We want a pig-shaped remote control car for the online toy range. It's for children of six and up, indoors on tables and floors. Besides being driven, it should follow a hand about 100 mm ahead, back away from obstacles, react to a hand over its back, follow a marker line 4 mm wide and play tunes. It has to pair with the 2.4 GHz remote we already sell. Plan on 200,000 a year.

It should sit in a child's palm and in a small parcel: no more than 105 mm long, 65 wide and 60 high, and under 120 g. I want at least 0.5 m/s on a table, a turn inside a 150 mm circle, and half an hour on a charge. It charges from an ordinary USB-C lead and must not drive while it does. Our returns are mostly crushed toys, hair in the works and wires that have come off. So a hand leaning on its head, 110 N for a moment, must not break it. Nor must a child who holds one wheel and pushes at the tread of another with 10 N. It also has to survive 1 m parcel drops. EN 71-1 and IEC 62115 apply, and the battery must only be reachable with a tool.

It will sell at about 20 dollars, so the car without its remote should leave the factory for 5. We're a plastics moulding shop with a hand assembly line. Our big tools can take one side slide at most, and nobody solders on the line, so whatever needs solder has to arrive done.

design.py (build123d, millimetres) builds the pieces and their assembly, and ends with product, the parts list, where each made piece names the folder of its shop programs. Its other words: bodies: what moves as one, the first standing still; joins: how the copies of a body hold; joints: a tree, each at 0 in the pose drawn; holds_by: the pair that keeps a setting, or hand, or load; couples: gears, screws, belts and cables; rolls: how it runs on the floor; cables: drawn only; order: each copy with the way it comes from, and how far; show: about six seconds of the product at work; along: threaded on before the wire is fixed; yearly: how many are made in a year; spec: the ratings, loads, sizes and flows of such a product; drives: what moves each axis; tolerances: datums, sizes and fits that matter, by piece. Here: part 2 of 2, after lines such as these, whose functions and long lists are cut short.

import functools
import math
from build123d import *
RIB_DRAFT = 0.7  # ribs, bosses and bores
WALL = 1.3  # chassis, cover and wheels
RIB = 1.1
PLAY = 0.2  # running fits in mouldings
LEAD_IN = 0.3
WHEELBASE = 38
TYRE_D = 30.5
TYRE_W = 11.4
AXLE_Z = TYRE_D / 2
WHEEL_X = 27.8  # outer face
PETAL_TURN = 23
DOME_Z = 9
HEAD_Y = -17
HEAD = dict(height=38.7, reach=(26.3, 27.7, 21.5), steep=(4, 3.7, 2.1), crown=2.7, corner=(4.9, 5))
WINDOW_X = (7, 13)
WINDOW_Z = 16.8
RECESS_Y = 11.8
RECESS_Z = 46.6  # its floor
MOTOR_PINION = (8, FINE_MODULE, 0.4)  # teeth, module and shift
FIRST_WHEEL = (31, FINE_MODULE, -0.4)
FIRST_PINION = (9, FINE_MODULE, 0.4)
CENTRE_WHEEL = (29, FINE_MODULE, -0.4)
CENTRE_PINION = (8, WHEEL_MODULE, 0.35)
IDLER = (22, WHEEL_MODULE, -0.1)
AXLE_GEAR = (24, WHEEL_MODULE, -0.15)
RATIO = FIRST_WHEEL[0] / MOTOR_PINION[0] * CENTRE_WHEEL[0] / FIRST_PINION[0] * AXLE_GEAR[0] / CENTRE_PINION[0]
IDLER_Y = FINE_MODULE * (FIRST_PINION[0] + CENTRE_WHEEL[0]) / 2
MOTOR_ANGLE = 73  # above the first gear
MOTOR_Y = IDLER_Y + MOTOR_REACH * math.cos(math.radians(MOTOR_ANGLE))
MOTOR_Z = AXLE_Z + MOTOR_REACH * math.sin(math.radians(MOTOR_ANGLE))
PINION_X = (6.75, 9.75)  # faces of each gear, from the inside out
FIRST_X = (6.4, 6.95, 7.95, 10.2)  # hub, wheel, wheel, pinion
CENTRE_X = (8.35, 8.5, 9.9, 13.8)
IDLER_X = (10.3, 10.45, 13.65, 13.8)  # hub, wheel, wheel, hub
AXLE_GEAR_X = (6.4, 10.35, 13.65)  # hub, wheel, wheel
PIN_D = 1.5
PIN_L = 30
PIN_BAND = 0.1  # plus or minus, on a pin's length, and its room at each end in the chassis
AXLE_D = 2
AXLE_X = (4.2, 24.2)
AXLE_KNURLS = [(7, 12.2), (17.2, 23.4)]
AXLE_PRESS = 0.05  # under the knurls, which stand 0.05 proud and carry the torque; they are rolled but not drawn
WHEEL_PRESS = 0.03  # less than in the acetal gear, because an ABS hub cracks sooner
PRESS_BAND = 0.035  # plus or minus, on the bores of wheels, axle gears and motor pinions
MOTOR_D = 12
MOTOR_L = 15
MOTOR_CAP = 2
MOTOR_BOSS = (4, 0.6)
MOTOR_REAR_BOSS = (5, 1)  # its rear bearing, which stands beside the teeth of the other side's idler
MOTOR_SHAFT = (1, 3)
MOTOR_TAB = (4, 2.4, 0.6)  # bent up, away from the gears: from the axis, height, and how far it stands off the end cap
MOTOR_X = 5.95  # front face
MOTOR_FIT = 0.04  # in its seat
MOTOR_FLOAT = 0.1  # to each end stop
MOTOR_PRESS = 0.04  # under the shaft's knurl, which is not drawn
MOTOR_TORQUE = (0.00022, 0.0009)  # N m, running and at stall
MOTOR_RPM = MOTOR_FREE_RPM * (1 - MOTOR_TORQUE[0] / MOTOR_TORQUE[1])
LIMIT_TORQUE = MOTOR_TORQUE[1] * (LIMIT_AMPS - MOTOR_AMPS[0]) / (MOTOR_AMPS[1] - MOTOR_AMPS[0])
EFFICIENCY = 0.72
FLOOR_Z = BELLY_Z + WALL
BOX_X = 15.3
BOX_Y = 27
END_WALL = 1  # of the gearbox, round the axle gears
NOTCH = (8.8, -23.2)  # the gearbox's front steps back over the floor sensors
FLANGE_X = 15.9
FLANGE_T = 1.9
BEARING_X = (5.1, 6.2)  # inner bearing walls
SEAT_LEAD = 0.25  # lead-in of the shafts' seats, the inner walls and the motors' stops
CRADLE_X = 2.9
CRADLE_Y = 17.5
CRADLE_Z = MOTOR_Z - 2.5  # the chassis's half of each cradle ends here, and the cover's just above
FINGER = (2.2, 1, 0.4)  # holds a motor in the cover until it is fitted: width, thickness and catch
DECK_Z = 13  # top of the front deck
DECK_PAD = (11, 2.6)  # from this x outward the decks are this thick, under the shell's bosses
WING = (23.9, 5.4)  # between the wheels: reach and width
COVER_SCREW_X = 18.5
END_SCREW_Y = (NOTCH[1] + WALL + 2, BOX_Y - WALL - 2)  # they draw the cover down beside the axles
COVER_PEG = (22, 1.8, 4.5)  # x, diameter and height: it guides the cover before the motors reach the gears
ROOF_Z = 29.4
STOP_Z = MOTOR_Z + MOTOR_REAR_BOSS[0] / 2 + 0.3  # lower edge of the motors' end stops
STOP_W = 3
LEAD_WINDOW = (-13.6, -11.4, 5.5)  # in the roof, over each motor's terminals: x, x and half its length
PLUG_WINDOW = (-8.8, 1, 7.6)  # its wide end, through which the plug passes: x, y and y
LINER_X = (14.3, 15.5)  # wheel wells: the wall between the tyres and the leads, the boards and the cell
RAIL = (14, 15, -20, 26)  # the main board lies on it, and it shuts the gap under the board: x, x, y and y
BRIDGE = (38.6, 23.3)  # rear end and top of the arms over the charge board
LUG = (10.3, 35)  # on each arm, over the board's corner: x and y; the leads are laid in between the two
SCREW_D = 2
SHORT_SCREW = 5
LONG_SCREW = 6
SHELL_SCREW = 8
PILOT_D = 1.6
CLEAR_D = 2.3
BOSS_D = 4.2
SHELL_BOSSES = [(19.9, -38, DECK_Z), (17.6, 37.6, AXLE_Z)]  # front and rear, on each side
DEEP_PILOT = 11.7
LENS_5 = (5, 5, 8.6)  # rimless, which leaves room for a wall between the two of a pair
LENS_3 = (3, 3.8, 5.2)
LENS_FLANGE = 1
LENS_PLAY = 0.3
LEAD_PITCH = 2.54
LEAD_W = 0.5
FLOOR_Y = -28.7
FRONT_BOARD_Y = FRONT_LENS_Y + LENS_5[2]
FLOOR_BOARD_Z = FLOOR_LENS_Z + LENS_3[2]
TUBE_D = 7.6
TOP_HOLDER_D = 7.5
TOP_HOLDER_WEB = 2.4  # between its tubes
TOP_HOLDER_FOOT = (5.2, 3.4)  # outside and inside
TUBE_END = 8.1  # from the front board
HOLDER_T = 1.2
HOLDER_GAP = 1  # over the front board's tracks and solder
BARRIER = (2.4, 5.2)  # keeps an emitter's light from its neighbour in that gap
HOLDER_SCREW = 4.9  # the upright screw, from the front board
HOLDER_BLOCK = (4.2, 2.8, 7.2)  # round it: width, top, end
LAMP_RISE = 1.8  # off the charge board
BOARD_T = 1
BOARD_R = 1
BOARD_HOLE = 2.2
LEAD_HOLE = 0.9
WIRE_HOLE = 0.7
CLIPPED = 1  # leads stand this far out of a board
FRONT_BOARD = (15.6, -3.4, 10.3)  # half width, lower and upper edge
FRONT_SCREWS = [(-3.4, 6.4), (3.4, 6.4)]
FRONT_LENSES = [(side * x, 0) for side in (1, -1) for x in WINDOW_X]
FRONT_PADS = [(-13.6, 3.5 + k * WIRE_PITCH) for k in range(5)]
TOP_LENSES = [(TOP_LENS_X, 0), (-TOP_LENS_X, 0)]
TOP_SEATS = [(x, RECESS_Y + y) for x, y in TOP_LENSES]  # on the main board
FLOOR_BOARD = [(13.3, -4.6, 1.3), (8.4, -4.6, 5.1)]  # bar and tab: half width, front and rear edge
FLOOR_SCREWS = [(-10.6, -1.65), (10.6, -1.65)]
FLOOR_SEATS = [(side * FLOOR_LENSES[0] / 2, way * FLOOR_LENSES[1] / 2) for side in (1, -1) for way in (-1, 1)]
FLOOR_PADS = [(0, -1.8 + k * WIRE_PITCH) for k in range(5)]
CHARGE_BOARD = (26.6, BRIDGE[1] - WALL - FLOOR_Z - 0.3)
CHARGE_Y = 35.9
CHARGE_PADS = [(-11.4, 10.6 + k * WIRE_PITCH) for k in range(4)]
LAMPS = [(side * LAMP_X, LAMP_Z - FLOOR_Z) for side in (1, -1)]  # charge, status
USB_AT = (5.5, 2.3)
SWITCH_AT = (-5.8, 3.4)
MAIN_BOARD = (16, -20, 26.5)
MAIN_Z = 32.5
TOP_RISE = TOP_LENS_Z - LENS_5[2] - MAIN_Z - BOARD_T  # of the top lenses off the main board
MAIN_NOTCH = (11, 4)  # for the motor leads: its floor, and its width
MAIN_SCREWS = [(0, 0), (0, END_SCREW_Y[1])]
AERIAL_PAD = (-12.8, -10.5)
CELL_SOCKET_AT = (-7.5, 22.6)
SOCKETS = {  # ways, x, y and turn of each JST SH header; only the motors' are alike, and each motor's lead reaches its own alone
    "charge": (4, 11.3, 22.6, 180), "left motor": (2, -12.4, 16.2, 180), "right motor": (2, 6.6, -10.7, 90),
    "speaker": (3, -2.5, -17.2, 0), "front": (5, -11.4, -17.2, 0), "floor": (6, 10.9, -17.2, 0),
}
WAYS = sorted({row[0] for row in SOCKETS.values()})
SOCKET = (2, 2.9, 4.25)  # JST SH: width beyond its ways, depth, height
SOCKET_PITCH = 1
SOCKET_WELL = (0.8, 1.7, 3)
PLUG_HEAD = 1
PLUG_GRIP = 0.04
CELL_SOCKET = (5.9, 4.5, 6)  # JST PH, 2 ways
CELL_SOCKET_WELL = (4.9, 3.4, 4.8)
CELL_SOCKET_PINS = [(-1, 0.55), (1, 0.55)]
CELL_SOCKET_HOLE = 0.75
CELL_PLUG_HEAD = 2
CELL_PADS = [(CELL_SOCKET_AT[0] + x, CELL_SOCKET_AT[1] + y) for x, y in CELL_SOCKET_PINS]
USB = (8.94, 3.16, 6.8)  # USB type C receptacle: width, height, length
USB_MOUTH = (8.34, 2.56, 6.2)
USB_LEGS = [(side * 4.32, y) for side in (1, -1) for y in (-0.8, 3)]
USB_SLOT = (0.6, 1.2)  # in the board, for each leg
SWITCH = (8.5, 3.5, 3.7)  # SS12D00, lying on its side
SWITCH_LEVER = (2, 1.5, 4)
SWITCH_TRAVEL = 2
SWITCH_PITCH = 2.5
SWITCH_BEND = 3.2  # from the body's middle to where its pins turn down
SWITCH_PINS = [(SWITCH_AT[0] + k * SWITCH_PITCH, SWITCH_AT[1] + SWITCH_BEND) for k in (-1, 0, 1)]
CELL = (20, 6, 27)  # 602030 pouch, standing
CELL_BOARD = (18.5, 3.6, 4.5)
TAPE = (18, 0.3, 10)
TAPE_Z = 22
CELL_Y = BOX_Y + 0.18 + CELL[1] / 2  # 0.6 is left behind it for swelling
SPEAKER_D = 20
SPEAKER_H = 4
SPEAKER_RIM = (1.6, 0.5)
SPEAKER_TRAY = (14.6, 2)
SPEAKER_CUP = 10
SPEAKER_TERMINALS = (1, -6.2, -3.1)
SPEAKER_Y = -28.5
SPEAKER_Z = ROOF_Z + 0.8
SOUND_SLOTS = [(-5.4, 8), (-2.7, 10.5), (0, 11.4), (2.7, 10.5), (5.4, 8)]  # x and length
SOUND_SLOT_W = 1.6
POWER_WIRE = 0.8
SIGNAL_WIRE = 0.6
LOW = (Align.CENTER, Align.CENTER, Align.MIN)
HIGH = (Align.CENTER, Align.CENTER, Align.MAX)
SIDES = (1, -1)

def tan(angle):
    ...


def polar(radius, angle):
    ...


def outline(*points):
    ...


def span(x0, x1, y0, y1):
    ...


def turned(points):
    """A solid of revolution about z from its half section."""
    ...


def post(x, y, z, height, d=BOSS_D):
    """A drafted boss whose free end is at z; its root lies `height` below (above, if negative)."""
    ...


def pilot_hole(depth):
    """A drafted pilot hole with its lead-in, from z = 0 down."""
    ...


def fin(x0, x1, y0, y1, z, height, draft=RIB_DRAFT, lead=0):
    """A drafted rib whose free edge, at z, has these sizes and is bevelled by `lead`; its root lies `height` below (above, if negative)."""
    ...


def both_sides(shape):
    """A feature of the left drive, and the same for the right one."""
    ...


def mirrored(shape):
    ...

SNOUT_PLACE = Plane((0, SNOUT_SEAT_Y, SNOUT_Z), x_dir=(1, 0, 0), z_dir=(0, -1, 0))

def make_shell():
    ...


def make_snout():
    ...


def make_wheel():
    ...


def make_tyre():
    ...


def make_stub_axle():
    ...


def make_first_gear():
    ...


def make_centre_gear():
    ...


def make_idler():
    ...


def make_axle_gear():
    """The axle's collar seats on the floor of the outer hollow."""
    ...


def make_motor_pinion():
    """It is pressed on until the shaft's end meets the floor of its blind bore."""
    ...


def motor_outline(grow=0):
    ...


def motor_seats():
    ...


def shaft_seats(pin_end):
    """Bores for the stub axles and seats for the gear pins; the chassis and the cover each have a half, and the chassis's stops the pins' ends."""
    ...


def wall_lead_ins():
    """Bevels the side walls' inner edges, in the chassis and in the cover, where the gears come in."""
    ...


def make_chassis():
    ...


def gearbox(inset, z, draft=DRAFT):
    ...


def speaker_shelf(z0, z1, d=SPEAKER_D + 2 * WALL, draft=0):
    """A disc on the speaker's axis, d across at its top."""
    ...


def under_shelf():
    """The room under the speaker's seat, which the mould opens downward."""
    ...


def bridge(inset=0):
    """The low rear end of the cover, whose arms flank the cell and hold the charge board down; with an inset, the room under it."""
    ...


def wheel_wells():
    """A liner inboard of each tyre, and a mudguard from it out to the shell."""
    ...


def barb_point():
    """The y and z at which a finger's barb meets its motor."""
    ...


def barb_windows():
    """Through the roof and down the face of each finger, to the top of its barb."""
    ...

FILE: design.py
def motor_keepers(ceiling):
    """Upper halves of the cradles, a finger that snaps under each motor, and the motors' end stops."""
    (y, z), r, low = barb_point(), MOTOR_D / 2 + MOTOR_FIT, CRADLE_Z + PLAY
    with BuildPart() as keeper:
        add(fin(CRADLE_X - RIB / 2, CRADLE_X + RIB / 2, -CRADLE_Y, CRADLE_Y, low, low - ceiling))
        add(motor_seats(), mode=Mode.SUBTRACT)
        add(both_sides(fin(-BOX_X, BOX_X, MOTOR_Y - r, MOTOR_Y + r, MOTOR_Z, MOTOR_Z - low, 6)), mode=Mode.SUBTRACT)  # flared mouths
    with BuildPart() as finger:
        tip = z - 3 * FINGER[2]
        add(fin(-FINGER[0] / 2, FINGER[0] / 2, MOTOR_Y - r - FINGER[1], y, tip, tip - ceiling))
        split(bisect_by=Plane((0, y, z - 0.1), z_dir=(0, -2, 1)), keep=Keep.TOP)
    stops = [fin(x, x + RIB, MOTOR_Y - STOP_W / 2, MOTOR_Y + STOP_W / 2, STOP_Z, STOP_Z - ceiling, lead=SEAT_LEAD)
             for x in (MOTOR_X + MOTOR_FLOAT, MOTOR_X - MOTOR_L - MOTOR_FLOAT - RIB)]
    return mirrored(keeper.part) + [part for shape in (finger.part, *stops) for part in both_sides(shape)]


def make_gearbox_cover():
    ceiling = ROOF_Z - WALL
    with BuildPart() as rear:
        add(bridge())
        add(bridge(WALL), mode=Mode.SUBTRACT)
        with BuildSketch(Plane.XY.offset(BRIDGE[1])):  # open to the rear, round the cell and the charge board's leads
            add(span(WALL + 0.3 - BOX_X, BOX_X - WALL - 0.3, BOX_Y - WALL, LUG[1]))
            add(span(-LUG[0], LUG[0], BOX_Y, BRIDGE[0] + 1))
        extrude(amount=-WALL, mode=Mode.SUBTRACT)
    with BuildPart() as cover:
        add(gearbox(0, ROOF_Z))
        add(gearbox(0, ceiling, -RIB_DRAFT) & under_shelf())
        add(rear.part)
        add(wheel_wells())
        with BuildSketch(Plane.XY.offset(AXLE_Z)):
            Rectangle(2 * FLANGE_X + 1, WING[1])
        extrude(amount=FLANGE_T)
        with BuildSketch(Plane.XY.offset(AXLE_Z)):
            RectangleRounded(2 * WING[0], WING[1], 1)
            with GridLocations(2 * COVER_SCREW_X, 1, 2, 1):
                Circle(CLEAR_D / 2, mode=Mode.SUBTRACT)
            with GridLocations(2 * COVER_PEG[0], 1, 2, 1):
                Circle((COVER_PEG[1] + PLAY) / 2, mode=Mode.SUBTRACT)
        extrude(amount=WALL)
        add(gearbox(WALL, ceiling), mode=Mode.SUBTRACT)
        add(wall_lead_ins(), mode=Mode.SUBTRACT)
        for y in END_SCREW_Y:  # bosses of the end screws, joined to the end walls
            add(post(0, y, AXLE_Z, AXLE_Z - ceiling))
            add(fin(-RIB / 2, RIB / 2, y, y + math.copysign(BOSS_D / 2 + 0.7, y), AXLE_Z, AXLE_Z - ceiling))
            add(Pos(0, y, AXLE_Z) * Rot(180, 0, 0) * pilot_hole(DEEP_PILOT), mode=Mode.SUBTRACT)
        for y0, y1 in ((NOTCH[1] + END_WALL / 2, 0.9 - CRADLE_Y), (CRADLE_Y - 0.9, BOX_Y - END_WALL / 2)):  # inner axle bearings
            add(mirrored(fin(*BEARING_X, y0, y1, AXLE_Z, AXLE_Z - ceiling, lead=SEAT_LEAD)))
        add(shaft_seats(LINER_X[1] + 0.1), mode=Mode.SUBTRACT)
        add(motor_keepers(ceiling))
        add(barb_windows(), mode=Mode.SUBTRACT)
        with BuildPart(mode=Mode.PRIVATE) as window:
            with BuildSketch(Plane.XY.offset(ROOF_Z)):
                add(span(*LEAD_WINDOW[:2], MOTOR_Y - LEAD_WINDOW[2], MOTOR_Y + LEAD_WINDOW[2]))
                add(span(LEAD_WINDOW[0], *PLUG_WINDOW))
            extrude(amount=-WALL)
        add(both_sides(window.part), mode=Mode.SUBTRACT)
        # the speaker's seat over its sound slots
        add(speaker_shelf(ceiling, SPEAKER_Z + 1))
        add(speaker_shelf(SPEAKER_Z, SPEAKER_Z + 1, SPEAKER_D + 0.3), mode=Mode.SUBTRACT)
        add(speaker_shelf(ROOF_Z, SPEAKER_Z, SPEAKER_D - 2 * SPEAKER_RIM[0]), mode=Mode.SUBTRACT)
        with BuildSketch(Plane.XY.offset(ROOF_Z)):
            for x, length in SOUND_SLOTS:
                with Locations((x, NOTCH[1] - 1 - length / 2)):
                    SlotOverall(length, SOUND_SLOT_W, rotation=90)
        extrude(amount=-WALL, mode=Mode.SUBTRACT)
        # bosses and rails of the main board
        pilot = SHORT_SCREW - BOARD_T + 0.5
        add(fin(-CRADLE_X, CRADLE_X, -PILOT_D, PILOT_D, MAIN_Z - pilot - 1, MAIN_Z - pilot - 1 - ceiling))
        for x, y in MAIN_SCREWS:
            add(post(x, y, MAIN_Z, MAIN_Z - ROOF_Z))
            add(Pos(x, y, MAIN_Z) * pilot_hole(pilot), mode=Mode.SUBTRACT)
        add(mirrored(fin(*RAIL, MAIN_Z, MAIN_Z - ROOF_Z)))
    return cover.part


# ---------------------------------------------------------------- sensor holders

def tubes(centres, d, z, end, bore=False):
    """Drafted round bodies side by side: they narrow from z to `end`; a bore widens."""
    change = (end - z) * tan(RIB_DRAFT) * (1 if bore else -1)
    with BuildPart() as body:
        with Locations(*[(x, y, z) for x, y in centres]):
            Cone(d / 2, d / 2 + change, end - z, align=LOW)
    return body.part


def holder_pilot():
    return Pos(0, -TUBE_D / 2, HOLDER_SCREW) * Rot(90, 0, 0) * pilot_hole(LONG_SCREW - WALL + 0.6)


def make_front_holder():
    """On the front board's face, with z toward the snout."""
    plate, boss_end, r = HOLDER_GAP + HOLDER_T, SHORT_SCREW + 0.6, TUBE_D / 2
    with BuildPart() as holder:
        with BuildSketch(Plane.XY.offset(HOLDER_GAP)):
            SlotCenterToCenter(2 * WINDOW_X[1], TUBE_D)
            with Locations((0, FRONT_SCREWS[0][1] / 2 + 1.2)):
                RectangleRounded(2 * FRONT_SCREWS[1][0] + BOSS_D + 0.6, FRONT_SCREWS[0][1] + 2.4, 2.3)
        extrude(amount=HOLDER_T)
        with BuildSketch():
            with GridLocations(sum(WINDOW_X), 1, 2, 1):
                Rectangle(*BARRIER)
        extrude(amount=HOLDER_GAP)
        add(tubes(FRONT_LENSES, TUBE_D - 0.1, plate, TUBE_END))
        add(fin(-HOLDER_BLOCK[0] / 2 + 0.05, HOLDER_BLOCK[0] / 2 - 0.05, 0.05 - r, HOLDER_BLOCK[1], HOLDER_BLOCK[2], HOLDER_BLOCK[2] - plate))
        for x, y in FRONT_SCREWS:
            add(post(x, y, boss_end, boss_end))
            add(Pos(x, y, 0) * Rot(180, 0, 0) * pilot_hole(boss_end - 1), mode=Mode.SUBTRACT)
        add(tubes(FRONT_LENSES, LENS_5[0] + PLAY, 0, TUBE_END, bore=True), mode=Mode.SUBTRACT)
        add(holder_pilot(), mode=Mode.SUBTRACT)
    return holder.part


def holder_foot_bore():
    """Round a top lens's leads"""
    r = TOP_HOLDER_FOOT[1] / 2
    return turned([(0, 0), (r, 0), (r - TOP_RISE * tan(RIB_DRAFT), TOP_RISE), (0, TOP_RISE)])


def make_top_holder():
    """Two tubes that stand on the main board and reach through the floor of the recess; the soldered lenses hold it down."""
    floor, end = TOP_RISE - HOLDER_T, RECESS_Z - 0.1 - MAIN_Z - BOARD_T
    r, foot, bore, slope = TOP_HOLDER_D / 2, TOP_HOLDER_FOOT[0] / 2, (LENS_5[0] + LENS_PLAY) / 2, tan(RIB_DRAFT)
    with BuildPart() as holder:
        with Locations(*TOP_LENSES):
            add(turned([(0, 0), (foot, 0), (foot + floor * slope, floor), (r + (end - floor) * slope, floor), (r, end - 2 * LEAD_IN), (r - LEAD_IN, end),
                        (bore + (end - TOP_RISE) * slope, end), (bore, TOP_RISE), (0, TOP_RISE)]))
            add(holder_foot_bore(), mode=Mode.SUBTRACT)
        add(fin(-0.7, 0.7, -TOP_HOLDER_WEB / 2, TOP_HOLDER_WEB / 2, end, end - floor, lead=SEAT_LEAD))
    return holder.part


# ---------------------------------------------------------------- circuit boards

def lens_leads(centres, turn=90):
    dx, dy = polar(LEAD_PITCH / 2, turn)
    return [(x + way * dx, y + way * dy) for x, y in centres for way in SIDES]


def board(shape, screws=(), leads=(), wires=(), pins=()):
    with BuildPart() as plate:
        with BuildSketch() as plan:
            add(shape)
            fillet(plan.vertices(), BOARD_R)
            for places, d in ((screws, BOARD_HOLE), (leads, LEAD_HOLE), (wires, WIRE_HOLE), (pins, CELL_SOCKET_HOLE)):
                if places:
                    with Locations(*places):
                        Circle(d / 2, mode=Mode.SUBTRACT)
        extrude(amount=BOARD_T)
    return plate.part


def make_front_board():
    half, low, high = FRONT_BOARD
    return board(span(-half, half, low, high), FRONT_SCREWS, lens_leads(FRONT_LENSES), FRONT_PADS)


def make_floor_board():
    (bar, front, step), (tab, _, rear) = FLOOR_BOARD
    shape = outline((-bar, front), (bar, front), (bar, step), (tab, step), (tab, rear), (-tab, rear), (-tab, step), (-bar, step))
    return board(shape, FLOOR_SCREWS, lens_leads(FLOOR_SEATS, 0), FLOOR_PADS)


def make_charge_board():
    with BuildPart() as plate:
        add(board(span(-CHARGE_BOARD[0] / 2, CHARGE_BOARD[0] / 2, 0, CHARGE_BOARD[1]), leads=SWITCH_PINS + lens_leads(LAMPS, 0), wires=CHARGE_PADS))
        with BuildSketch():
            with Locations(*[Vector(USB_AT) + leg for leg in USB_LEGS]):
                SlotOverall(USB_SLOT[1], USB_SLOT[0], rotation=90)
        extrude(amount=BOARD_T, mode=Mode.SUBTRACT)
    return plate.part


def make_main_board():
    half, front, rear = MAIN_BOARD
    notch = span(-half - 1, -MAIN_NOTCH[0], MOTOR_Y - MAIN_NOTCH[1] / 2, MOTOR_Y + MAIN_NOTCH[1] / 2)
    return board(span(-half, half, front, rear) - both_sides(notch), MAIN_SCREWS, lens_leads(TOP_SEATS), [AERIAL_PAD], CELL_PADS)


# ---------------------------------------------------------------- bought parts

def lens(d, flange_d, height, rise=0):
    """A leaded lamp or phototransistor on z = 0; its leads are clipped under a board that lies `rise` below."""
    with BuildPart() as body:
        with BuildSketch(Plane.XZ):
            with BuildLine():
                Polyline((0, height), (0, 0), (d / 2, 0), (d / 2, height - d / 2))
                RadiusArc((d / 2, height - d / 2), (0, height), -d / 2)
            make_face()
        revolve(axis=Axis.Z)
        if flange_d > d:
            Cylinder(flange_d / 2, LENS_FLANGE, align=LOW)
        with GridLocations(LEAD_PITCH, 1, 2, 1):
            Box(LEAD_W, LEAD_W, rise + BOARD_T + CLIPPED, align=HIGH)
    return body.part


def make_emitter():
    return lens(*LENS_5)


def make_receiver():
    return lens(*LENS_5)


def make_top_emitter():
    return lens(*LENS_5, TOP_RISE)


def make_top_receiver():
    return lens(*LENS_5, TOP_RISE)


def make_charge_lamp():
    return lens(*LENS_3, LAMP_RISE)


def make_status_lamp():
    return lens(*LENS_3, LAMP_RISE)


def make_floor_emitter():
    return lens(*LENS_3)


def make_floor_receiver():
    return lens(*LENS_3)


def make_motor():
    with BuildPart() as motor:
        with BuildSketch():
            add(motor_outline())
        extrude(amount=MOTOR_CAP - MOTOR_L)
        fillet(motor.faces().sort_by(Axis.Z)[-1].edges(), 0.5)
        with BuildSketch(Plane.XY.offset(MOTOR_CAP - MOTOR_L)):  # end cap with the brushes
            add(motor_outline(-0.2))
        extrude(amount=-MOTOR_CAP)
        Cylinder(MOTOR_BOSS[0] / 2, MOTOR_BOSS[1], align=LOW)
        with Locations((0, 0, -MOTOR_L)):
            Cylinder(MOTOR_REAR_BOSS[0] / 2, MOTOR_REAR_BOSS[1], align=HIGH)
            with GridLocations(2 * MOTOR_TAB[0], 1, 2, 1):
                Box(1.2, *MOTOR_TAB[1:], align=(Align.CENTER, Align.MIN, Align.MAX))
        Cylinder(MOTOR_SHAFT[0] / 2 + 0.02, 8, mode=Mode.SUBTRACT)
    return motor.part


def make_motor_shaft():
    with BuildPart() as shaft:
        with Locations((0, 0, MOTOR_SHAFT[1])):
            Cylinder(MOTOR_SHAFT[0] / 2, MOTOR_SHAFT[1] + 3.9, align=HIGH)
        chamfer(shaft.edges().group_by(Axis.Z)[-1], 0.1)
    return shaft.part


def make_gear_pin():
    with BuildPart() as pin:
        Cylinder(PIN_D / 2, PIN_L, align=LOW)
        chamfer(pin.edges().filter_by(GeomType.CIRCLE), 0.15)
    return pin.part


def tapping_screw(length):
    r, head = SCREW_D / 2, 0.95 * SCREW_D
    with BuildPart() as screw:
        add(turned([(0, -length), (0.2, -length), (r, 1.6 - length), (r, 0), (head, 0), (head, 0.95), (1.3, 1.65), (0, 1.65)]))
        with BuildSketch(Plane.XY.offset(1.65)):  # cross recess
            Rectangle(2, 0.5)
            Rectangle(0.5, 2)
        extrude(amount=-0.9, mode=Mode.SUBTRACT)
    return screw.part


def make_short_screw():
    return tapping_screw(SHORT_SCREW)


def make_long_screw():
    return tapping_screw(LONG_SCREW)


def make_shell_screw():
    return tapping_screw(SHELL_SCREW)


def make_cell():
    with BuildPart() as cell:
        Box(*CELL, align=LOW)
        fillet(cell.edges().filter_by(Axis.Z), 1.8)
        fillet(cell.faces().sort_by(Axis.Z)[0].edges(), 0.7)
    return cell.part


def make_cell_protection():
    with BuildPart() as guard:
        Box(*CELL_BOARD, align=LOW)
        fillet(guard.faces().sort_by(Axis.Z)[-1].edges(), 0.5)
    return guard.part


def make_foam_tape():
    with BuildPart() as tape:
        Box(*TAPE)
    return tape.part


def make_speaker():
    """The rim's front on z = 0, the sound toward +z."""
    r, (rim, gasket), (floor, tray) = SPEAKER_D / 2, SPEAKER_RIM, (SPEAKER_TRAY[0] / 2, SPEAKER_TRAY[1])
    with BuildPart() as basket:
        add(turned([(0, -tray), (floor, -tray), (r - rim - 0.8, -gasket), (r - rim, -gasket), (r - rim, 0), (r, 0), (r, -gasket - 0.5),
                    (r - rim - 0.3, -gasket - 0.5), (floor + 0.4, -tray - 0.5), (SPEAKER_CUP / 2, -tray - 0.5), (SPEAKER_CUP / 2, -SPEAKER_H), (0, -SPEAKER_H)]))
        with Locations((0, SPEAKER_TERMINALS[1], SPEAKER_TERMINALS[2])):
            Box(3.8, 1.7, 0.6, align=LOW)
    return basket.part


def make_speaker_cone():
    edge, gasket = SPEAKER_D / 2 - SPEAKER_RIM[0] - 0.02, SPEAKER_RIM[1]
    line = [(edge, -gasket), (edge - 2.2, -gasket), (3.6, -1.4), (0, -0.6)]
    return turned(line + [(r, z + 0.25) for r, z in line[::-1]])


def make_usb_socket():
    """USB type C receptacle on z = 0, its mouth toward -y."""
    with BuildPart() as socket:
        with BuildSketch(Plane((0, -USB[2] / 2, USB[1] / 2), x_dir=(1, 0, 0), z_dir=(0, 1, 0))) as mouth:
            RectangleRounded(USB[0], USB[1], 1.3)
        extrude(amount=USB[2])
        with Locations(*[(x, y, USB[1] / 2) for x, y in USB_LEGS]):
            Box(0.28, 0.8, USB[1] / 2 + BOARD_T, align=HIGH)
        with BuildSketch(mouth.workplanes[0]):
            RectangleRounded(USB_MOUTH[0], USB_MOUTH[1], 1.1)
            Rectangle(6.7, 0.7, mode=Mode.SUBTRACT)  # tongue
        extrude(amount=USB_MOUTH[2], mode=Mode.SUBTRACT)
    return socket.part


def make_switch():
    """Right-angle slide switch on z = 0, its lever toward -y."""
    with BuildPart() as body:
        Box(*SWITCH, align=LOW)
        with Locations((0, -SWITCH[1] / 2, SWITCH[2] / 2)):
            Box(SWITCH_LEVER[0] + SWITCH_TRAVEL + 0.04, 2, SWITCH_LEVER[1] + 0.2, mode=Mode.SUBTRACT)
        with Locations((0, SWITCH_BEND + 0.2, SWITCH[2] / 2 + 0.2)), GridLocations(SWITCH_PITCH, 1, 3, 1):
            for length, height in ((SWITCH_BEND, 0.4), (0.4, SWITCH[2] / 2 + 0.2 + BOARD_T + CLIPPED)):
                Box(0.6, length, height, align=(Align.CENTER, Align.MAX, Align.MAX))
    return body.part


def make_switch_lever():
    with BuildPart() as lever:
        with Locations((-SWITCH_TRAVEL / 2, 0.95 - SWITCH[1] / 2, SWITCH[2] / 2)):
            Box(SWITCH_LEVER[0], SWITCH_LEVER[2] + 0.95, SWITCH_LEVER[1], align=(Align.CENTER, Align.MAX, Align.CENTER))
    return lever.part


def keyed_well(width, depth, more=0):
    """The opening of a JST header, with its key."""
    with BuildSketch() as well:
        Rectangle(width + more, depth + more)
        with Locations((0, depth / 2)):
            Rectangle(0.6, 0.6, mode=Mode.SUBTRACT)
    return well.sketch


def socket_well(ways, more=0):
    return keyed_well(ways * SOCKET_PITCH + SOCKET_WELL[0], SOCKET_WELL[1], more)


def make_socket(ways):
    with BuildPart() as socket:
        Box(ways * SOCKET_PITCH + SOCKET[0], SOCKET[1], SOCKET[2], align=LOW)
        with BuildSketch(Plane.XY.offset(SOCKET[2])):
            add(socket_well(ways))
        extrude(amount=-SOCKET_WELL[2], mode=Mode.SUBTRACT)
    return socket.part


def make_plug(ways):
    with BuildPart() as plug:
        with BuildSketch(Plane.XY.offset(SOCKET[2])):
            add(socket_well(ways, PLUG_GRIP))
        extrude(amount=-SOCKET_WELL[2])
        with Locations((0, 0, SOCKET[2])):
            Box(ways * SOCKET_PITCH + SOCKET[0] + 0.6, SOCKET[1] - 0.1, PLUG_HEAD, align=LOW)
    return plug.part


def make_cell_socket():
    with BuildPart() as socket:
        Box(*CELL_SOCKET, align=LOW)
        with BuildSketch(Plane.XY.offset(CELL_SOCKET[2])):
            add(keyed_well(*CELL_SOCKET_WELL[:2]))
        extrude(amount=-CELL_SOCKET_WELL[2], mode=Mode.SUBTRACT)
        with Locations(*CELL_SOCKET_PINS):
            Box(LEAD_W, LEAD_W, BOARD_T + CLIPPED, align=HIGH)
    return socket.part


def make_cell_plug():
    with BuildPart() as plug:
        with BuildSketch(Plane.XY.offset(CELL_SOCKET[2])):
            add(keyed_well(*CELL_SOCKET_WELL[:2], PLUG_GRIP))
        extrude(amount=-CELL_SOCKET_WELL[2])
        with Locations((0, 0, CELL_SOCKET[2])):
            Box(*CELL_SOCKET[:2], CELL_PLUG_HEAD, align=LOW)
    return plug.part


# ---------------------------------------------------------------- where things stand

def on_shaft(side, x, y, z=AXLE_Z, turn=0):
    """A place on an axis of the left drive (side 1), or the like place of the right one, with z pointing outward."""
    return Rot(0, 0, 90 - 90 * side) * Plane.YZ.location * Pos(y, z, x) * Rot(0, 0, turn)


def meshed(turn, count, toward, mate):
    """The turn at which a gear of `mate` teeth meshes with one that stands at `turn`; it lies at the angle `toward`."""
    return toward + 180 + 180 / mate - (turn - toward) * count / mate


ENDS = [(side, side * way) for side in SIDES for way in (-1, 1)]  # left front, left rear, right front, right rear
IDLER_TURN = {end: meshed(0, CENTRE_PINION[0], 90 - 90 * end, IDLER[0]) for end in SIDES}
AXLE_TURN = {end: meshed(IDLER_TURN[end], IDLER[0], 90 - 90 * end, AXLE_GEAR[0]) for end in SIDES}
FIRST_TURN = meshed(0, CENTRE_WHEEL[0], 0, FIRST_PINION[0])
MOTOR_TURN = meshed(FIRST_TURN, FIRST_WHEEL[0], MOTOR_ANGLE, MOTOR_PINION[0])
WHEEL_PLACES = [on_shaft(side, WHEEL_X, end * WHEELBASE / 2, turn=PETAL_TURN) for side, end in ENDS]

# faces of the boards that carry the parts
FRONT_FACE = Pos(0, FRONT_BOARD_Y, WINDOW_Z) * Rot(90, 0, 0)
FLOOR_FACE = Pos(0, FLOOR_Y, FLOOR_BOARD_Z) * Rot(0, 180, 0)
CHARGE_FACE = Plane((0, CHARGE_Y + BOARD_T, FLOOR_Z), x_dir=(-1, 0, 0), z_dir=(0, 1, 0)).location
MAIN_FACE = Pos(0, 0, MAIN_Z + BOARD_T)
UNDER = Pos(0, 0, -BOARD_T)
FLIP = Rot(180, 0, 0)
SPEAKER_PLACE = Pos(0, SPEAKER_Y, SPEAKER_Z) * FLIP


def socket_places(ways):
    return [MAIN_FACE * Pos(x, y) * Rot(0, 0, turn) for count, x, y, turn in SOCKETS.values() if count == ways]


def socket_copy(name, kind="socket"):
    ways = SOCKETS[name][0]
    return f"{ways}-way {kind}-{[key for key, row in SOCKETS.items() if row[0] == ways].index(name) + 1}"


# ---------------------------------------------------------------- leads

def wire(corners, d, colour):
    """A lead through these corners, each rounded to a little over three diameters."""
    points, radius = [Vector(p) for p in corners], 3.3 * d
    ways = [(b - a).normalized() for a, b in zip(points, points[1:])]
    through = [(points[0], ways[0])]
    for corner, before, after in zip(points[1:], ways, ways[1:]):
        back = radius * tan(before.get_angle(after) / 2)
        through += [(corner - before * back, before), (corner + after * back, after)]
    through.append((points[-1], ways[-1]))
    kept = [row for k, row in enumerate(through) if k in (0, len(through) - 1) or min((row[0] - through[k - 1][0]).length, (row[0] - points[-1]).length) > 0.3]
    return {"d": d, "finish": f"{colour} plastic", "through": [["frame", [round(v, 2) for v in p], [round(v, 3) for v in way]] for p, way in kept]}


def into_plug(name, k, z):
    """The last two corners of a lead: over way k of that plug at height z, and on the plug."""
    ways, x, y, turn = SOCKETS[name]
    dx, dy = polar((k - (ways - 1) / 2) * SOCKET_PITCH, turn % 180)
    return [(x + dx, y + dy, z), (x + dx, y + dy, MAIN_Z + BOARD_T + SOCKET[2] + PLUG_HEAD)]


def at(face, point, z=-BOARD_T):
    return (face * Pos(*point, z)).position

def leads():
    """The motors' leads rise through the roof and the board's notches, the sensors' between the speaker's seat and the wheel wells,
    and the charge board's between the cell and the wheel well; none runs to the shell."""
    arch, pair, ribbon = MAIN_Z + 9.1, ("red", "black"), ("red", "black", "yellow", "green", "white")
    tab_x, rise_x, found = MOTOR_X - MOTOR_L - MOTOR_TAB[2] / 2, sum(LEAD_WINDOW[:2]) / 2, []
    for k, way in enumerate((-1, 1)):
        tab, near = MOTOR_Y + way * MOTOR_TAB[0], MOTOR_Y + way * 0.5
        left = [(tab_x - 0.2, tab, MOTOR_Z + MOTOR_TAB[1] - 0.3), (rise_x, tab - way * 0.8, 27.2), (rise_x, near, 31.6)]
        found.append(wire(left + [(rise_x - 0.4 + k, near, arch)] + into_plug("left motor", k, arch), POWER_WIRE, pair[k]))
        right = [(-x, -y, z) for x, y, z in left]
        found.append(wire(right + [(-rise_x, -near - 0.8, arch)] + into_plug("right motor", 1 - k, arch), POWER_WIRE, pair[k]))
        top = FLOOR_Z + CELL[2] + CELL_BOARD[2]
        plug = at(MAIN_FACE, CELL_PADS[k], CELL_SOCKET[2] + CELL_PLUG_HEAD)
        over = [(way * 1.5 - 2, CELL_Y - 0.6, top), (way * 1.5 - 2, CELL_Y - 0.6, 41), (plug.X + 1.5, 26.6, 44.2)]
        found.append(wire(over + [plug + (0, 0, 2.8), plug], POWER_WIRE, pair[k]))
        start = at(SPEAKER_PLACE, (way * SPEAKER_TERMINALS[0], SPEAKER_TERMINALS[1]), SPEAKER_TERMINALS[2])
        found.append(wire([start, (start.X, start.Y, arch)] + into_plug("speaker", 2 * k, arch), SIGNAL_WIRE, pair[k]))
    for k, pad in enumerate(CHARGE_PADS):
        start, x, y = at(CHARGE_FACE, pad), SOCKETS["charge"][1] - 1.5 + k, 30 + k
        rise = [start, (start.X, y, start.Z), (start.X + 0.3, y, 31), (x, 28.2 + 0.3 * k, arch)]
        found.append(wire(rise + into_plug("charge", k, arch), POWER_WIRE, ("red", "green", "orange", "black")[k]))
    for k, pad in enumerate(FRONT_PADS):
        start, y = at(FRONT_FACE, pad), -27.7 - 0.7 * k
        found.append(wire([start, (start.X, y, start.Z), (start.X, y, 33), (start.X + 0.7 * k, y + 0.8, arch - 0.6)] + into_plug("front", k, arch - 0.6), SIGNAL_WIRE, ribbon[k]))
    for k, pad in enumerate(FLOOR_PADS):
        start, y = at(FLOOR_FACE, pad), -30.5 + 0.7 * k
        rise = [start, (start.X, start.Y, 15.6), (7.5, y, 15.6), (13.4, y, 15.6), (13.4, y, 33), (10.6 + 0.7 * k, y + 0.8, arch - 0.6)]
        found.append(wire(rise + into_plug("floor", k + 1, arch - 0.6), SIGNAL_WIRE, ribbon[k]))
    found.append(wire([(*AERIAL_PAD, MAIN_Z + BOARD_T), (*AERIAL_PAD, 37.5), (-6, -13.5, 42.4), (-6, -32, 42.4)], SIGNAL_WIRE, "white"))  # 31 mm aerial; its end is free
    return found


if __name__ == "__main__":
    wheel, tyre, axle, pin = make_wheel(), make_tyre(), make_stub_axle(), make_gear_pin()
    axle_gear, idler, centre_gear, first_gear, pinion = make_axle_gear(), make_idler(), make_centre_gear(), make_first_gear(), make_motor_pinion()
    motor, motor_shaft = make_motor(), make_motor_shaft()
    short_screw, long_screw, shell_screw = make_short_screw(), make_long_screw(), make_shell_screw()
    emitter, receiver, floor_emitter, floor_receiver = make_emitter(), make_receiver(), make_floor_emitter(), make_floor_receiver()
    sockets, plugs = {ways: make_socket(ways) for ways in WAYS}, {ways: make_plug(ways) for ways in WAYS}
    upright = Rot(0, 0, 90)
    assembly = Compound(children=[
        Location() * make_chassis(),  # Chassis-1
        Location() * make_gearbox_cover(),  # Gearbox cover-1
        Location() * make_shell(),  # Shell-1
        SNOUT_PLACE.location * make_snout(),  # Snout-1
        *[place * wheel for place in WHEEL_PLACES],  # Wheel
        *[place * tyre for place in WHEEL_PLACES],  # Tyre
        *[on_shaft(side, AXLE_X[0], end * WHEELBASE / 2) * axle for side, end in ENDS],  # Stub axle
        *[on_shaft(side, AXLE_GEAR_X[0], end * WHEELBASE / 2, turn=AXLE_TURN[end]) * axle_gear for side, end in ENDS],  # Axle gear
        *[on_shaft(side, IDLER_X[0], end * IDLER_Y, turn=IDLER_TURN[end]) * idler for side, end in ENDS],  # Idler
        *[on_shaft(side, CENTRE_X[0], 0) * centre_gear for side in SIDES],  # Centre gear
        *[on_shaft(side, FIRST_X[0], IDLER_Y, turn=FIRST_TURN) * first_gear for side in SIDES],  # First gear
        *[on_shaft(1, -PIN_L / 2, y) * pin for y in (-IDLER_Y, 0, IDLER_Y)],  # Gear pin
        *[on_shaft(side, MOTOR_X, MOTOR_Y, MOTOR_Z) * motor for side in SIDES],  # Motor
        *[on_shaft(side, MOTOR_X, MOTOR_Y, MOTOR_Z) * motor_shaft for side in SIDES],  # Motor shaft
        *[on_shaft(side, PINION_X[0], MOTOR_Y, MOTOR_Z, MOTOR_TURN) * pinion for side in SIDES],  # Motor pinion
        FRONT_FACE * make_front_holder(),  # Front holder-1
        FRONT_FACE * UNDER * make_front_board(),  # Front board-1
        MAIN_FACE * Pos(0, RECESS_Y) * make_top_holder(),  # Top holder-1
        FLOOR_FACE * UNDER * make_floor_board(),  # Floor board-1
        CHARGE_FACE * UNDER * make_charge_board(),  # Charge board-1
        MAIN_FACE * UNDER * make_main_board(),  # Main board-1
        *[FRONT_FACE * Pos(point) * upright * emitter for point in FRONT_LENSES[0::2]],  # Infrared emitter
        *[FRONT_FACE * Pos(point) * upright * receiver for point in FRONT_LENSES[1::2]],  # Phototransistor
        MAIN_FACE * Pos(*TOP_SEATS[0], TOP_RISE) * upright * make_top_emitter(),  # Top emitter-1
        MAIN_FACE * Pos(*TOP_SEATS[1], TOP_RISE) * upright * make_top_receiver(),  # Top phototransistor-1
        *[FLOOR_FACE * Pos(point) * floor_emitter for point in FLOOR_SEATS[0::2]],  # Floor emitter
        *[FLOOR_FACE * Pos(point) * floor_receiver for point in FLOOR_SEATS[1::2]],  # Floor phototransistor
        CHARGE_FACE * Pos(*LAMPS[0], LAMP_RISE) * make_charge_lamp(),  # Charge lamp-1
        CHARGE_FACE * Pos(*LAMPS[1], LAMP_RISE) * make_status_lamp(),  # Status lamp-1
        CHARGE_FACE * Pos(USB_AT) * make_usb_socket(),  # USB socket-1
        CHARGE_FACE * Pos(SWITCH_AT) * make_switch(),  # Power switch-1
        CHARGE_FACE * Pos(SWITCH_AT) * make_switch_lever(),  # Switch lever-1
        Pos(0, CELL_Y, FLOOR_Z) * make_cell(),  # Cell-1
        Pos(0, CELL_Y, FLOOR_Z + CELL[2]) * make_cell_protection(),  # Cell protection-1
        Pos(0, CELL_Y - (CELL[1] + TAPE[1]) / 2, TAPE_Z) * make_foam_tape(),  # Foam tape-1
        SPEAKER_PLACE * make_speaker(),  # Speaker-1
        SPEAKER_PLACE * make_speaker_cone(),  # Speaker cone-1
        MAIN_FACE * Pos(CELL_SOCKET_AT) * make_cell_socket(),  # Cell socket-1
        MAIN_FACE * Pos(CELL_SOCKET_AT) * make_cell_plug(),  # Cell plug-1
        *[place * sockets[2] for place in socket_places(2)],  # 2-way socket
        *[place * sockets[3] for place in socket_places(3)],  # 3-way socket
        *[place * sockets[4] for place in socket_places(4)],  # 4-way socket
        *[place * sockets[5] for place in socket_places(5)],  # 5-way socket
        *[place * sockets[6] for place in socket_places(6)],  # 6-way socket
        *[place * plugs[2] for place in socket_places(2)],  # 2-way plug
        *[place * plugs[3] for place in socket_places(3)],  # 3-way plug
        *[place * plugs[4] for place in socket_places(4)],  # 4-way plug
        *[place * plugs[5] for place in socket_places(5)],  # 5-way plug
        *[place * plugs[6] for place in socket_places(6)],  # 6-way plug
        *[FLOOR_FACE * UNDER * Pos(point) * FLIP * short_screw for point in FLOOR_SCREWS],  # Board screw
        *[FRONT_FACE * UNDER * Pos(point) * FLIP * short_screw for point in FRONT_SCREWS],  # Board screw
        *[MAIN_FACE * Pos(point) * short_screw for point in MAIN_SCREWS],  # Board screw
        Pos(0, FRONT_BOARD_Y - HOLDER_SCREW, DECK_Z - WALL) * FLIP * long_screw,  # Case screw-1
        *[Pos(side * COVER_SCREW_X, 0, AXLE_Z + WALL) * long_screw for side in SIDES],  # Case screw
        *[Pos(0, y, AXLE_Z - WALL) * FLIP * long_screw for y in END_SCREW_Y],  # Case screw
        *[Pos(side * x, y, z - DECK_PAD[1]) * FLIP * shell_screw for x, y, z in SHELL_BOSSES for side in SIDES],  # Shell screw
    ])


def copies(name, *numbers):
    return [f"{name}-{n}" for n in numbers]


def drive_train(side):
    """Bodies, joints and couples of one side, from the front wheel back to the motor."""
    hand, n = ("left", 1) if side > 0 else ("right", 2)
    front, rear = 2 * n - 1, 2 * n
    axes = {  # copies that turn as one, and x, y and z of their axis
        "front wheel": ([f"{piece}-{front}" for piece in ("Stub axle", "Axle gear", "Wheel", "Tyre")], BOX_X, -WHEELBASE / 2, AXLE_Z),
        "rear wheel": ([f"{piece}-{rear}" for piece in ("Stub axle", "Axle gear", "Wheel", "Tyre")], BOX_X, WHEELBASE / 2, AXLE_Z),
        "front idler": ([f"Idler-{front}"], IDLER_X[1], -IDLER_Y, AXLE_Z),
        "rear idler": ([f"Idler-{rear}"], IDLER_X[1], IDLER_Y, AXLE_Z),
        "centre gear": ([f"Centre gear-{n}"], CENTRE_X[2], 0, AXLE_Z),
        "first gear": ([f"First gear-{n}"], FIRST_X[2], side * IDLER_Y, AXLE_Z),
        "rotor": ([f"Motor shaft-{n}", f"Motor pinion-{n}"], MOTOR_X, side * MOTOR_Y, MOTOR_Z),
    }
    meshes = [  # follower, its gear and teeth; leader, its gear and teeth
        ("front idler", f"Idler-{front}", IDLER, "front wheel", f"Axle gear-{front}", AXLE_GEAR),
        ("centre gear", f"Centre gear-{n}", CENTRE_PINION, "front idler", f"Idler-{front}", IDLER),
        ("rear idler", f"Idler-{rear}", IDLER, "centre gear", f"Centre gear-{n}", CENTRE_PINION),
        ("rear wheel", f"Axle gear-{rear}", AXLE_GEAR, "rear idler", f"Idler-{rear}", IDLER),
        ("first gear", f"First gear-{n}", FIRST_PINION, "centre gear", f"Centre gear-{n}", CENTRE_WHEEL),
        ("rotor", f"Motor pinion-{n}", MOTOR_PINION, "first gear", f"First gear-{n}", FIRST_WHEEL),
    ]
    return {
        "bodies": {f"{hand} {name}": row[0] for name, row in axes.items()},
        "joints": [{"name": f"{hand} {name}", "type": "hinge", "on": "frame", "moves": f"{hand} {name}", "at": [side * x, y, z], "axis": [1, 0, 0]} for name, (_, x, y, z) in axes.items()],
        "couples": [{"follows": f"{hand} {a}", "drive": f"{hand} {b}", "ratio": -b_teeth[0] / a_teeth[0], "between": [a_gear, b_gear]} for a, a_gear, a_teeth, b, b_gear, b_teeth in meshes],
        "drive": {"joint": f"{hand} front wheel", "by": [f"Motor-{n}", f"Motor shaft-{n}"], "speed": round(6 * MOTOR_RPM / RATIO),
                  "rated": round(MOTOR_TORQUE[0] * RATIO * EFFICIENCY, 4), "peak": round(LIMIT_TORQUE * RATIO * EFFICIENCY, 4)},
    }


def put(names, way, travel):
    return {"put": [names] if isinstance(names, str) else names, "from": list(way), "travel": travel}


def unit(name, steps, way, travel):
    """Built aside, then put in as one."""
    return [{"group": name, "steps": [{"put": [steps[0]]} if isinstance(steps[0], str) else {"put": steps[0]}, *steps[1:]]}, put(f"@{name}", way, travel)]


def assembly_order():
    up, down, ahead, behind = (0, 0, 1), (0, 0, -1), (0, -1, 0), (0, 1, 0)
    steps = [{"put": ["Chassis-1"]}]
    steps += unit("floor sensors", ["Floor board-1", put(copies("Floor emitter", 1, 2) + copies("Floor phototransistor", 1, 2), down, 8)], up, 25)
    steps += [put(copies("Board screw", 1, 2), up, 20)]
    steps += unit("front sensors", ["Front board-1", put(copies("Infrared emitter", 1, 2) + copies("Phototransistor", 1, 2), ahead, 8),
                                    put("Front holder-1", ahead, 15), put(copies("Board screw", 3, 4), behind, 12)], up, 20)
    steps += [put("Case screw-1", down, 12)]
    steps += unit("charge unit", ["Charge board-1", put(["USB socket-1", "Charge lamp-1", "Status lamp-1"], behind, 8), put(["Power switch-1", "Switch lever-1"], behind, 8)], up, 25)
    # The chassis stands on a block as high as its belly, so that the bench carries the wheels. Each pin goes in by itself, held by its outer gears,
    # and each wheel set by its tyre; their teeth roll into mesh on the way down.
    left, right = (1, 0, 0), (-1, 0, 0)
    steps += unit("centre pin", ["Gear pin-2", put("Centre gear-1", left, 15), put("Centre gear-2", right, 15)], up, 25)
    steps += unit("front pin", ["Gear pin-1", put("First gear-2", right, 15), put("Idler-3", right, 15), put("Idler-1", left, 15)], up, 25)
    steps += unit("rear pin", ["Gear pin-3", put("First gear-1", left, 15), put("Idler-2", left, 15), put("Idler-4", right, 15)], up, 25)
    for n, (side, _) in enumerate(ENDS, 1):  # each press ends on a stop: the axle on the floor of the wheel's bore, the gear on the collar
        steps += unit(f"wheel set {n}", [f"Wheel-{n}", *(put(f"{piece}-{n}", (-side, 0, 0), 15) for piece in ("Tyre", "Stub axle", "Axle gear"))], up, 30)
    # The cover lies on its back while each motor's plug is dropped through its window and the motor snapped in; no lead is threaded after that.
    motors = [unit(f"motor set {n}", [[f"Motor-{n}", f"Motor shaft-{n}"], put(f"Motor pinion-{n}", (side, 0, 0), 8)], down, 20) for n, side in enumerate(SIDES, 1)]
    steps += [pressed for pressed, _ in motors] + unit("drive head", ["Gearbox cover-1", *(fitted for _, fitted in motors)], up, 25)
    steps += [put(copies("Case screw", 2, 3), up, 25), put(copies("Case screw", 4, 5), down, 20)]
    steps += [put(["Speaker-1", "Speaker cone-1"], up, 10)]
    steps += unit("battery", [["Cell-1", "Cell protection-1"], put("Foam tape-1", ahead, 5)], up, 35)
    steps += unit("controller", ["Main board-1", put([socket_copy(name) for name in SOCKETS] + ["Cell socket-1", "Top holder-1"], up, 8),
                                 put(["Top emitter-1", "Top phototransistor-1"], up, 16)], up, 15)
    steps += [put(copies("Board screw", 5, 6), up, 15)]
    steps += [put([socket_copy(name, "plug") for name in SOCKETS], up, 8), put("Cell plug-1", up, 10)]  # each comes on its leads
    steps += unit("body", ["Shell-1", put("Snout-1", ahead, 10)], up, 45)
    return steps + [put(copies("Shell screw", 1, 2, 3, 4), down, 15)]


def moulded(folder, material, colour):
    return {"folder": folder, "material": material, "finish": f"{colour} plastic"}


def circuit(folder):
    return {"folder": folder, "material": "FR4", "finish": "green"}


def press_bore(d, z):
    """The tolerance of a bore on the piece's axis, at this height."""
    return {"features": [{"at": [0, 0, round(z, 2)], "d": d, "size": [-PRESS_BAND, PRESS_BAND]}]}


def bought(name, material, finish, grams, **more):
    return {"bought": name, "material": material, "finish": finish, "grams": grams, **more}


LEFT, RIGHT = drive_train(1), drive_train(-1)
TRACK = 2 * WHEEL_X - TYRE_W
SPIN_TURN = round(360 * (TRACK + WHEELBASE**2 / TRACK) / TYRE_D)  # of the scrubbing wheels, for one turn of the car on the spot
LIGHT_BLUE, DARK_BLUE = "#5ab2f8", "#1230c8"
MOTOR = "brushed DC motor N20, 3.7 V, 0.5 A at stall, 18000 rpm free, 1 mm knurled shaft"
POUCH = "high-rate lithium polymer pouch cell 602030, 3.7 V, 300 mAh, 5C, 1.5 A steady, with protection board"
SPEAKER = "small loudspeaker 20 x 4, 16 ohm, 0.25 W"
SLIDE_SWITCH = "slide switch SS12D00G4 with right-angle pins, SPDT, 2 mm travel, 4 mm lever, 0.5 A"

product = {
    "name": "Pig-shaped infrared-sensing remote control car",
    "yearly": 200000,
    "pieces": {
        "Shell": moulded("shell", "ABS", LIGHT_BLUE),
        "Snout": moulded("snout", "ABS", DARK_BLUE),
        "Chassis": moulded("chassis", "ABS", DARK_BLUE),
        "Gearbox cover": moulded("gearbox_cover", "ABS", DARK_BLUE),
        "Front holder": moulded("front_holder", "ABS", DARK_BLUE),
        "Top holder": moulded("top_holder", "ABS", DARK_BLUE),
        "Wheel": moulded("wheel", "ABS", "white"),
        "Tyre": {"folder": "tyre", "material": "TPE", "finish": "black rubber"},
        "Stub axle": {"folder": "stub_axle", "material": "bolt steel 23MnB4", "finish": "nickel"},
        "Axle gear": moulded("axle_gear", "acetal (POM)", "white"),
        "Idler": moulded("idler", "PA6", "#ece4cc"),
        "Centre gear": moulded("centre_gear", "acetal (POM)", "white"),
        "First gear": moulded("first_gear", "PA6", "#ece4cc"),
        "Motor pinion": moulded("motor_pinion", "acetal (POM)", "white"),
        "Main board": circuit("main_board"),
        "Charge board": circuit("charge_board"),
        "Front board": circuit("front_board"),
        "Floor board": circuit("floor_board"),
        "Gear pin": bought(f"toy gear shaft {PIN_D} h8 x {PIN_L}, length within {PIN_BAND}, hard-drawn steel, chamfered", "steel", "steel", 0.42),
        "Board screw": {"bought": f"TAPPING {SCREW_D}x{SHORT_SCREW}"},
        "Case screw": {"bought": f"TAPPING {SCREW_D}x{LONG_SCREW}"},
        "Shell screw": {"bought": f"TAPPING {SCREW_D}x{SHELL_SCREW}"},
        "Motor": bought(MOTOR, "steel", "zinc steel", 4.9),
        "Motor shaft": bought(MOTOR, "steel", "steel", 0.05),
        **{name: bought("infrared LED 5 mm, rimless, 940 nm, 1.3 V, 20 mA, 0.03 W", "epoxy", "#b4b4b4 plastic", 0.25) for name in ("Infrared emitter", "Top emitter")},
        **{name: bought("infrared phototransistor 5 mm, rimless, 940 nm", "epoxy", "#b4b4b4 plastic", 0.25) for name in ("Phototransistor", "Top phototransistor")},
        "Charge lamp": bought("red LED 3 mm, 2 V, 3 mA, 0.006 W", "epoxy", "red plastic", 0.1),
        "Status lamp": bought("green LED 3 mm, 2.1 V, 5 mA, 0.01 W", "epoxy", "green plastic", 0.1),
        "Floor emitter": bought("infrared LED 3 mm, 940 nm, 1.3 V, 20 mA, 0.03 W", "epoxy", "#b4b4b4 plastic", 0.1),
        "Floor phototransistor": bought("infrared phototransistor 3 mm, 940 nm", "epoxy", "black plastic", 0.1),
        "USB socket": bought("USB-C receptacle, 6 pins, power only, 5 V 3 A", "stainless steel", "steel", 0.5),
        "Power switch": bought(SLIDE_SWITCH, "zinc steel", "zinc steel", 0.24),
        "Switch lever": bought(SLIDE_SWITCH, "pom", "black plastic", 0.04),
        "Cell": bought(POUCH, "foil pouch, lithium polymer", "silver foil", 7.2),
        "Cell protection": bought(POUCH, "circuit board under polyimide tape", "yellow tape", 0.5),
        "Foam tape": bought("double-sided foam tape, 0.3 mm", "foam", "white", 0.02),
        "Speaker": bought(SPEAKER, "zinc steel", "zinc steel", 2.4),
        "Speaker cone": bought(SPEAKER, "polyester film", "black", 0.08, flexible=True),
        "Cell socket": bought("JST PH header B2B-PH-K-S, 2 pins, 2 A", "PA6", "white plastic", 0.12),
        "Cell plug": bought("JST PH plug PHR-2, 2 pins, 2 A", "PA6", "white plastic", 0.1),
        **{f"{ways}-way socket": bought(f"JST SH header BM0{ways}B-SRSS-TB, {ways} pins, 1 A", "PA6", "#ece4cc plastic", 0.03 * ways) for ways in WAYS},
        **{f"{ways}-way plug": bought(f"JST SH plug SHR-0{ways}V-S, {ways} pins, 1 A", "PA6", "white plastic", 0.02 * ways) for ways in WAYS},
    },
    "bodies": {"frame": ["Chassis-1"], **LEFT["bodies"], **RIGHT["bodies"], "switch lever": ["Switch lever-1"]},
    "joins": [
        *[[f"Stub axle-{n}", f"{hub}-{n}", "press"] for n in (1, 2, 3, 4) for hub in ("Wheel", "Axle gear")],
        *[[f"Tyre-{n}", f"Wheel-{n}", "press"] for n in (1, 2, 3, 4)],  # stretched over the rim, its bead in the groove
        *[[f"Motor shaft-{n}", f"Motor pinion-{n}", "press"] for n in (1, 2)],
        *[[f"Motor-{n}", "Gearbox cover-1", "snap"] for n in (1, 2)],
        ["Snout-1", "Shell-1", "glue"], ["Speaker-1", "Gearbox cover-1", "glue"],
        ["Cell protection-1", "Cell-1", "solder"],  # it comes fitted to the cell's tabs and taped over
        ["Foam tape-1", "Cell-1", "glue"], ["Foam tape-1", "Gearbox cover-1", "glue"],
        *[[f"{part}-{n}", "Front board-1", "solder"] for part in ("Infrared emitter", "Phototransistor") for n in (1, 2)],
        *[[f"{part}-{n}", "Floor board-1", "solder"] for part in ("Floor emitter", "Floor phototransistor") for n in (1, 2)],
        *[[part, "Charge board-1", "solder"] for part in ("USB socket-1", "Power switch-1", "Charge lamp-1", "Status lamp-1")],
        *[[part, "Main board-1", "solder"] for part in ("Top emitter-1", "Top phototransistor-1", "Cell socket-1", *map(socket_copy, SOCKETS))],
        ["Cell plug-1", "Cell socket-1", "press"],  # the plugs hold by their contacts and a friction lock, and pull out by hand
        *[[socket_copy(name, "plug"), socket_copy(name), "press"] for name in SOCKETS],
    ],
    "tolerances": {
        "Wheel": press_bore(AXLE_D - WHEEL_PRESS, sum(AXLE_KNURLS[1]) / 2 - WHEEL_X),
        "Axle gear": press_bore(AXLE_D - AXLE_PRESS, sum(AXLE_KNURLS[0]) / 2 - AXLE_GEAR_X[0]),
        "Motor pinion": press_bore(MOTOR_SHAFT[0] - MOTOR_PRESS, (MOTOR_X + MOTOR_SHAFT[1] - PINION_X[0]) / 2),
    },
    "joints": LEFT["joints"] + RIGHT["joints"] + [
        {"name": "power", "type": "slide", "on": "frame", "moves": "switch lever", "at": list(at(CHARGE_FACE, SWITCH_AT, SWITCH[2] / 2)), "axis": [-1, 0, 0],
         "range": [0, SWITCH_TRAVEL], "holds_by": ["Power switch-1", "Switch lever-1"]},
    ],
    "couples": LEFT["couples"] + RIGHT["couples"],
    "drives": [LEFT["drive"], RIGHT["drive"]],
    "rolls": {"along": [0, -1, 0], "wheels": [["left front wheel", "Tyre-1"], ["left rear wheel", "Tyre-2"], ["right front wheel", "Tyre-3"], ["right rear wheel", "Tyre-4"]]},
    # Rails and leads
    #   VBUS, 5 V 0.2 A: USB socket to the TP4054 charger on the charge board, which gives the cell 150 mA and lights the red lamp until it is full;
    #     it reaches the cell through the power switch's off position alone, so the car never runs while it charges
    #   VBAT, 3.7 V, 0.4 A running and 0.75 A with both motors held: 1.5 A cell, its 2 A plug, main board, DRV8847 bridges
    #   VSW, 3.7 V, 0.22 A: 4-way plug, power switch, green lamp, and back to the MCP1700 regulator
    #   3.3 V, 0.22 A at most: STM8S003 controller, XN297 radio with its wire aerial, speaker, sensors, and the bridges' enable, so that the switch cuts both drives
    #   left and right motor: bridges 1-2 and 3-4, each limited to 0.27 A by its sense resistor; two 28 AWG leads and a 2-way plug each; no brakes or encoders
    #   the cell's protection board is its fuse: it cuts off on a short circuit, overcharge and deep discharge
    #   green lamp: its cathode goes to the controller by the 4-way plug; it blinks until the remote is paired
    #   speaker: transistor Q2, two leads and a 3-way plug with its middle way empty
    #   front and floor sensors: five leads each (3.3 V, ground, emitters' return to Q1, two signals to the controller's converter), in a 5-way and a 6-way plug
    #   top sensor: on the main board
    "cables": leads(),
    "order": assembly_order(),
    "show": [
        {"move": {"power": SWITCH_TRAVEL}, "seconds": 0.5},
        {"move": {"roll": 100}, "seconds": 1.5},
        {"move": {"roll": 0}, "seconds": 1.5},
        {"move": {"left front wheel": -SPIN_TURN, "right front wheel": SPIN_TURN}, "seconds": 2.5},
    ],
    "spec": {
        "size": [56, 91, 50],
        "grams": 89,
        "volts": 3.7,
        "run_hours": 0.5,
        "loads": [{"on": "Shell-1", "newtons": 110, "way": [0, 0, -1], "at": [0, HEAD_Y, DOME_Z + HEAD["height"]]}],  # a hand leans on it, briefly
    },
}
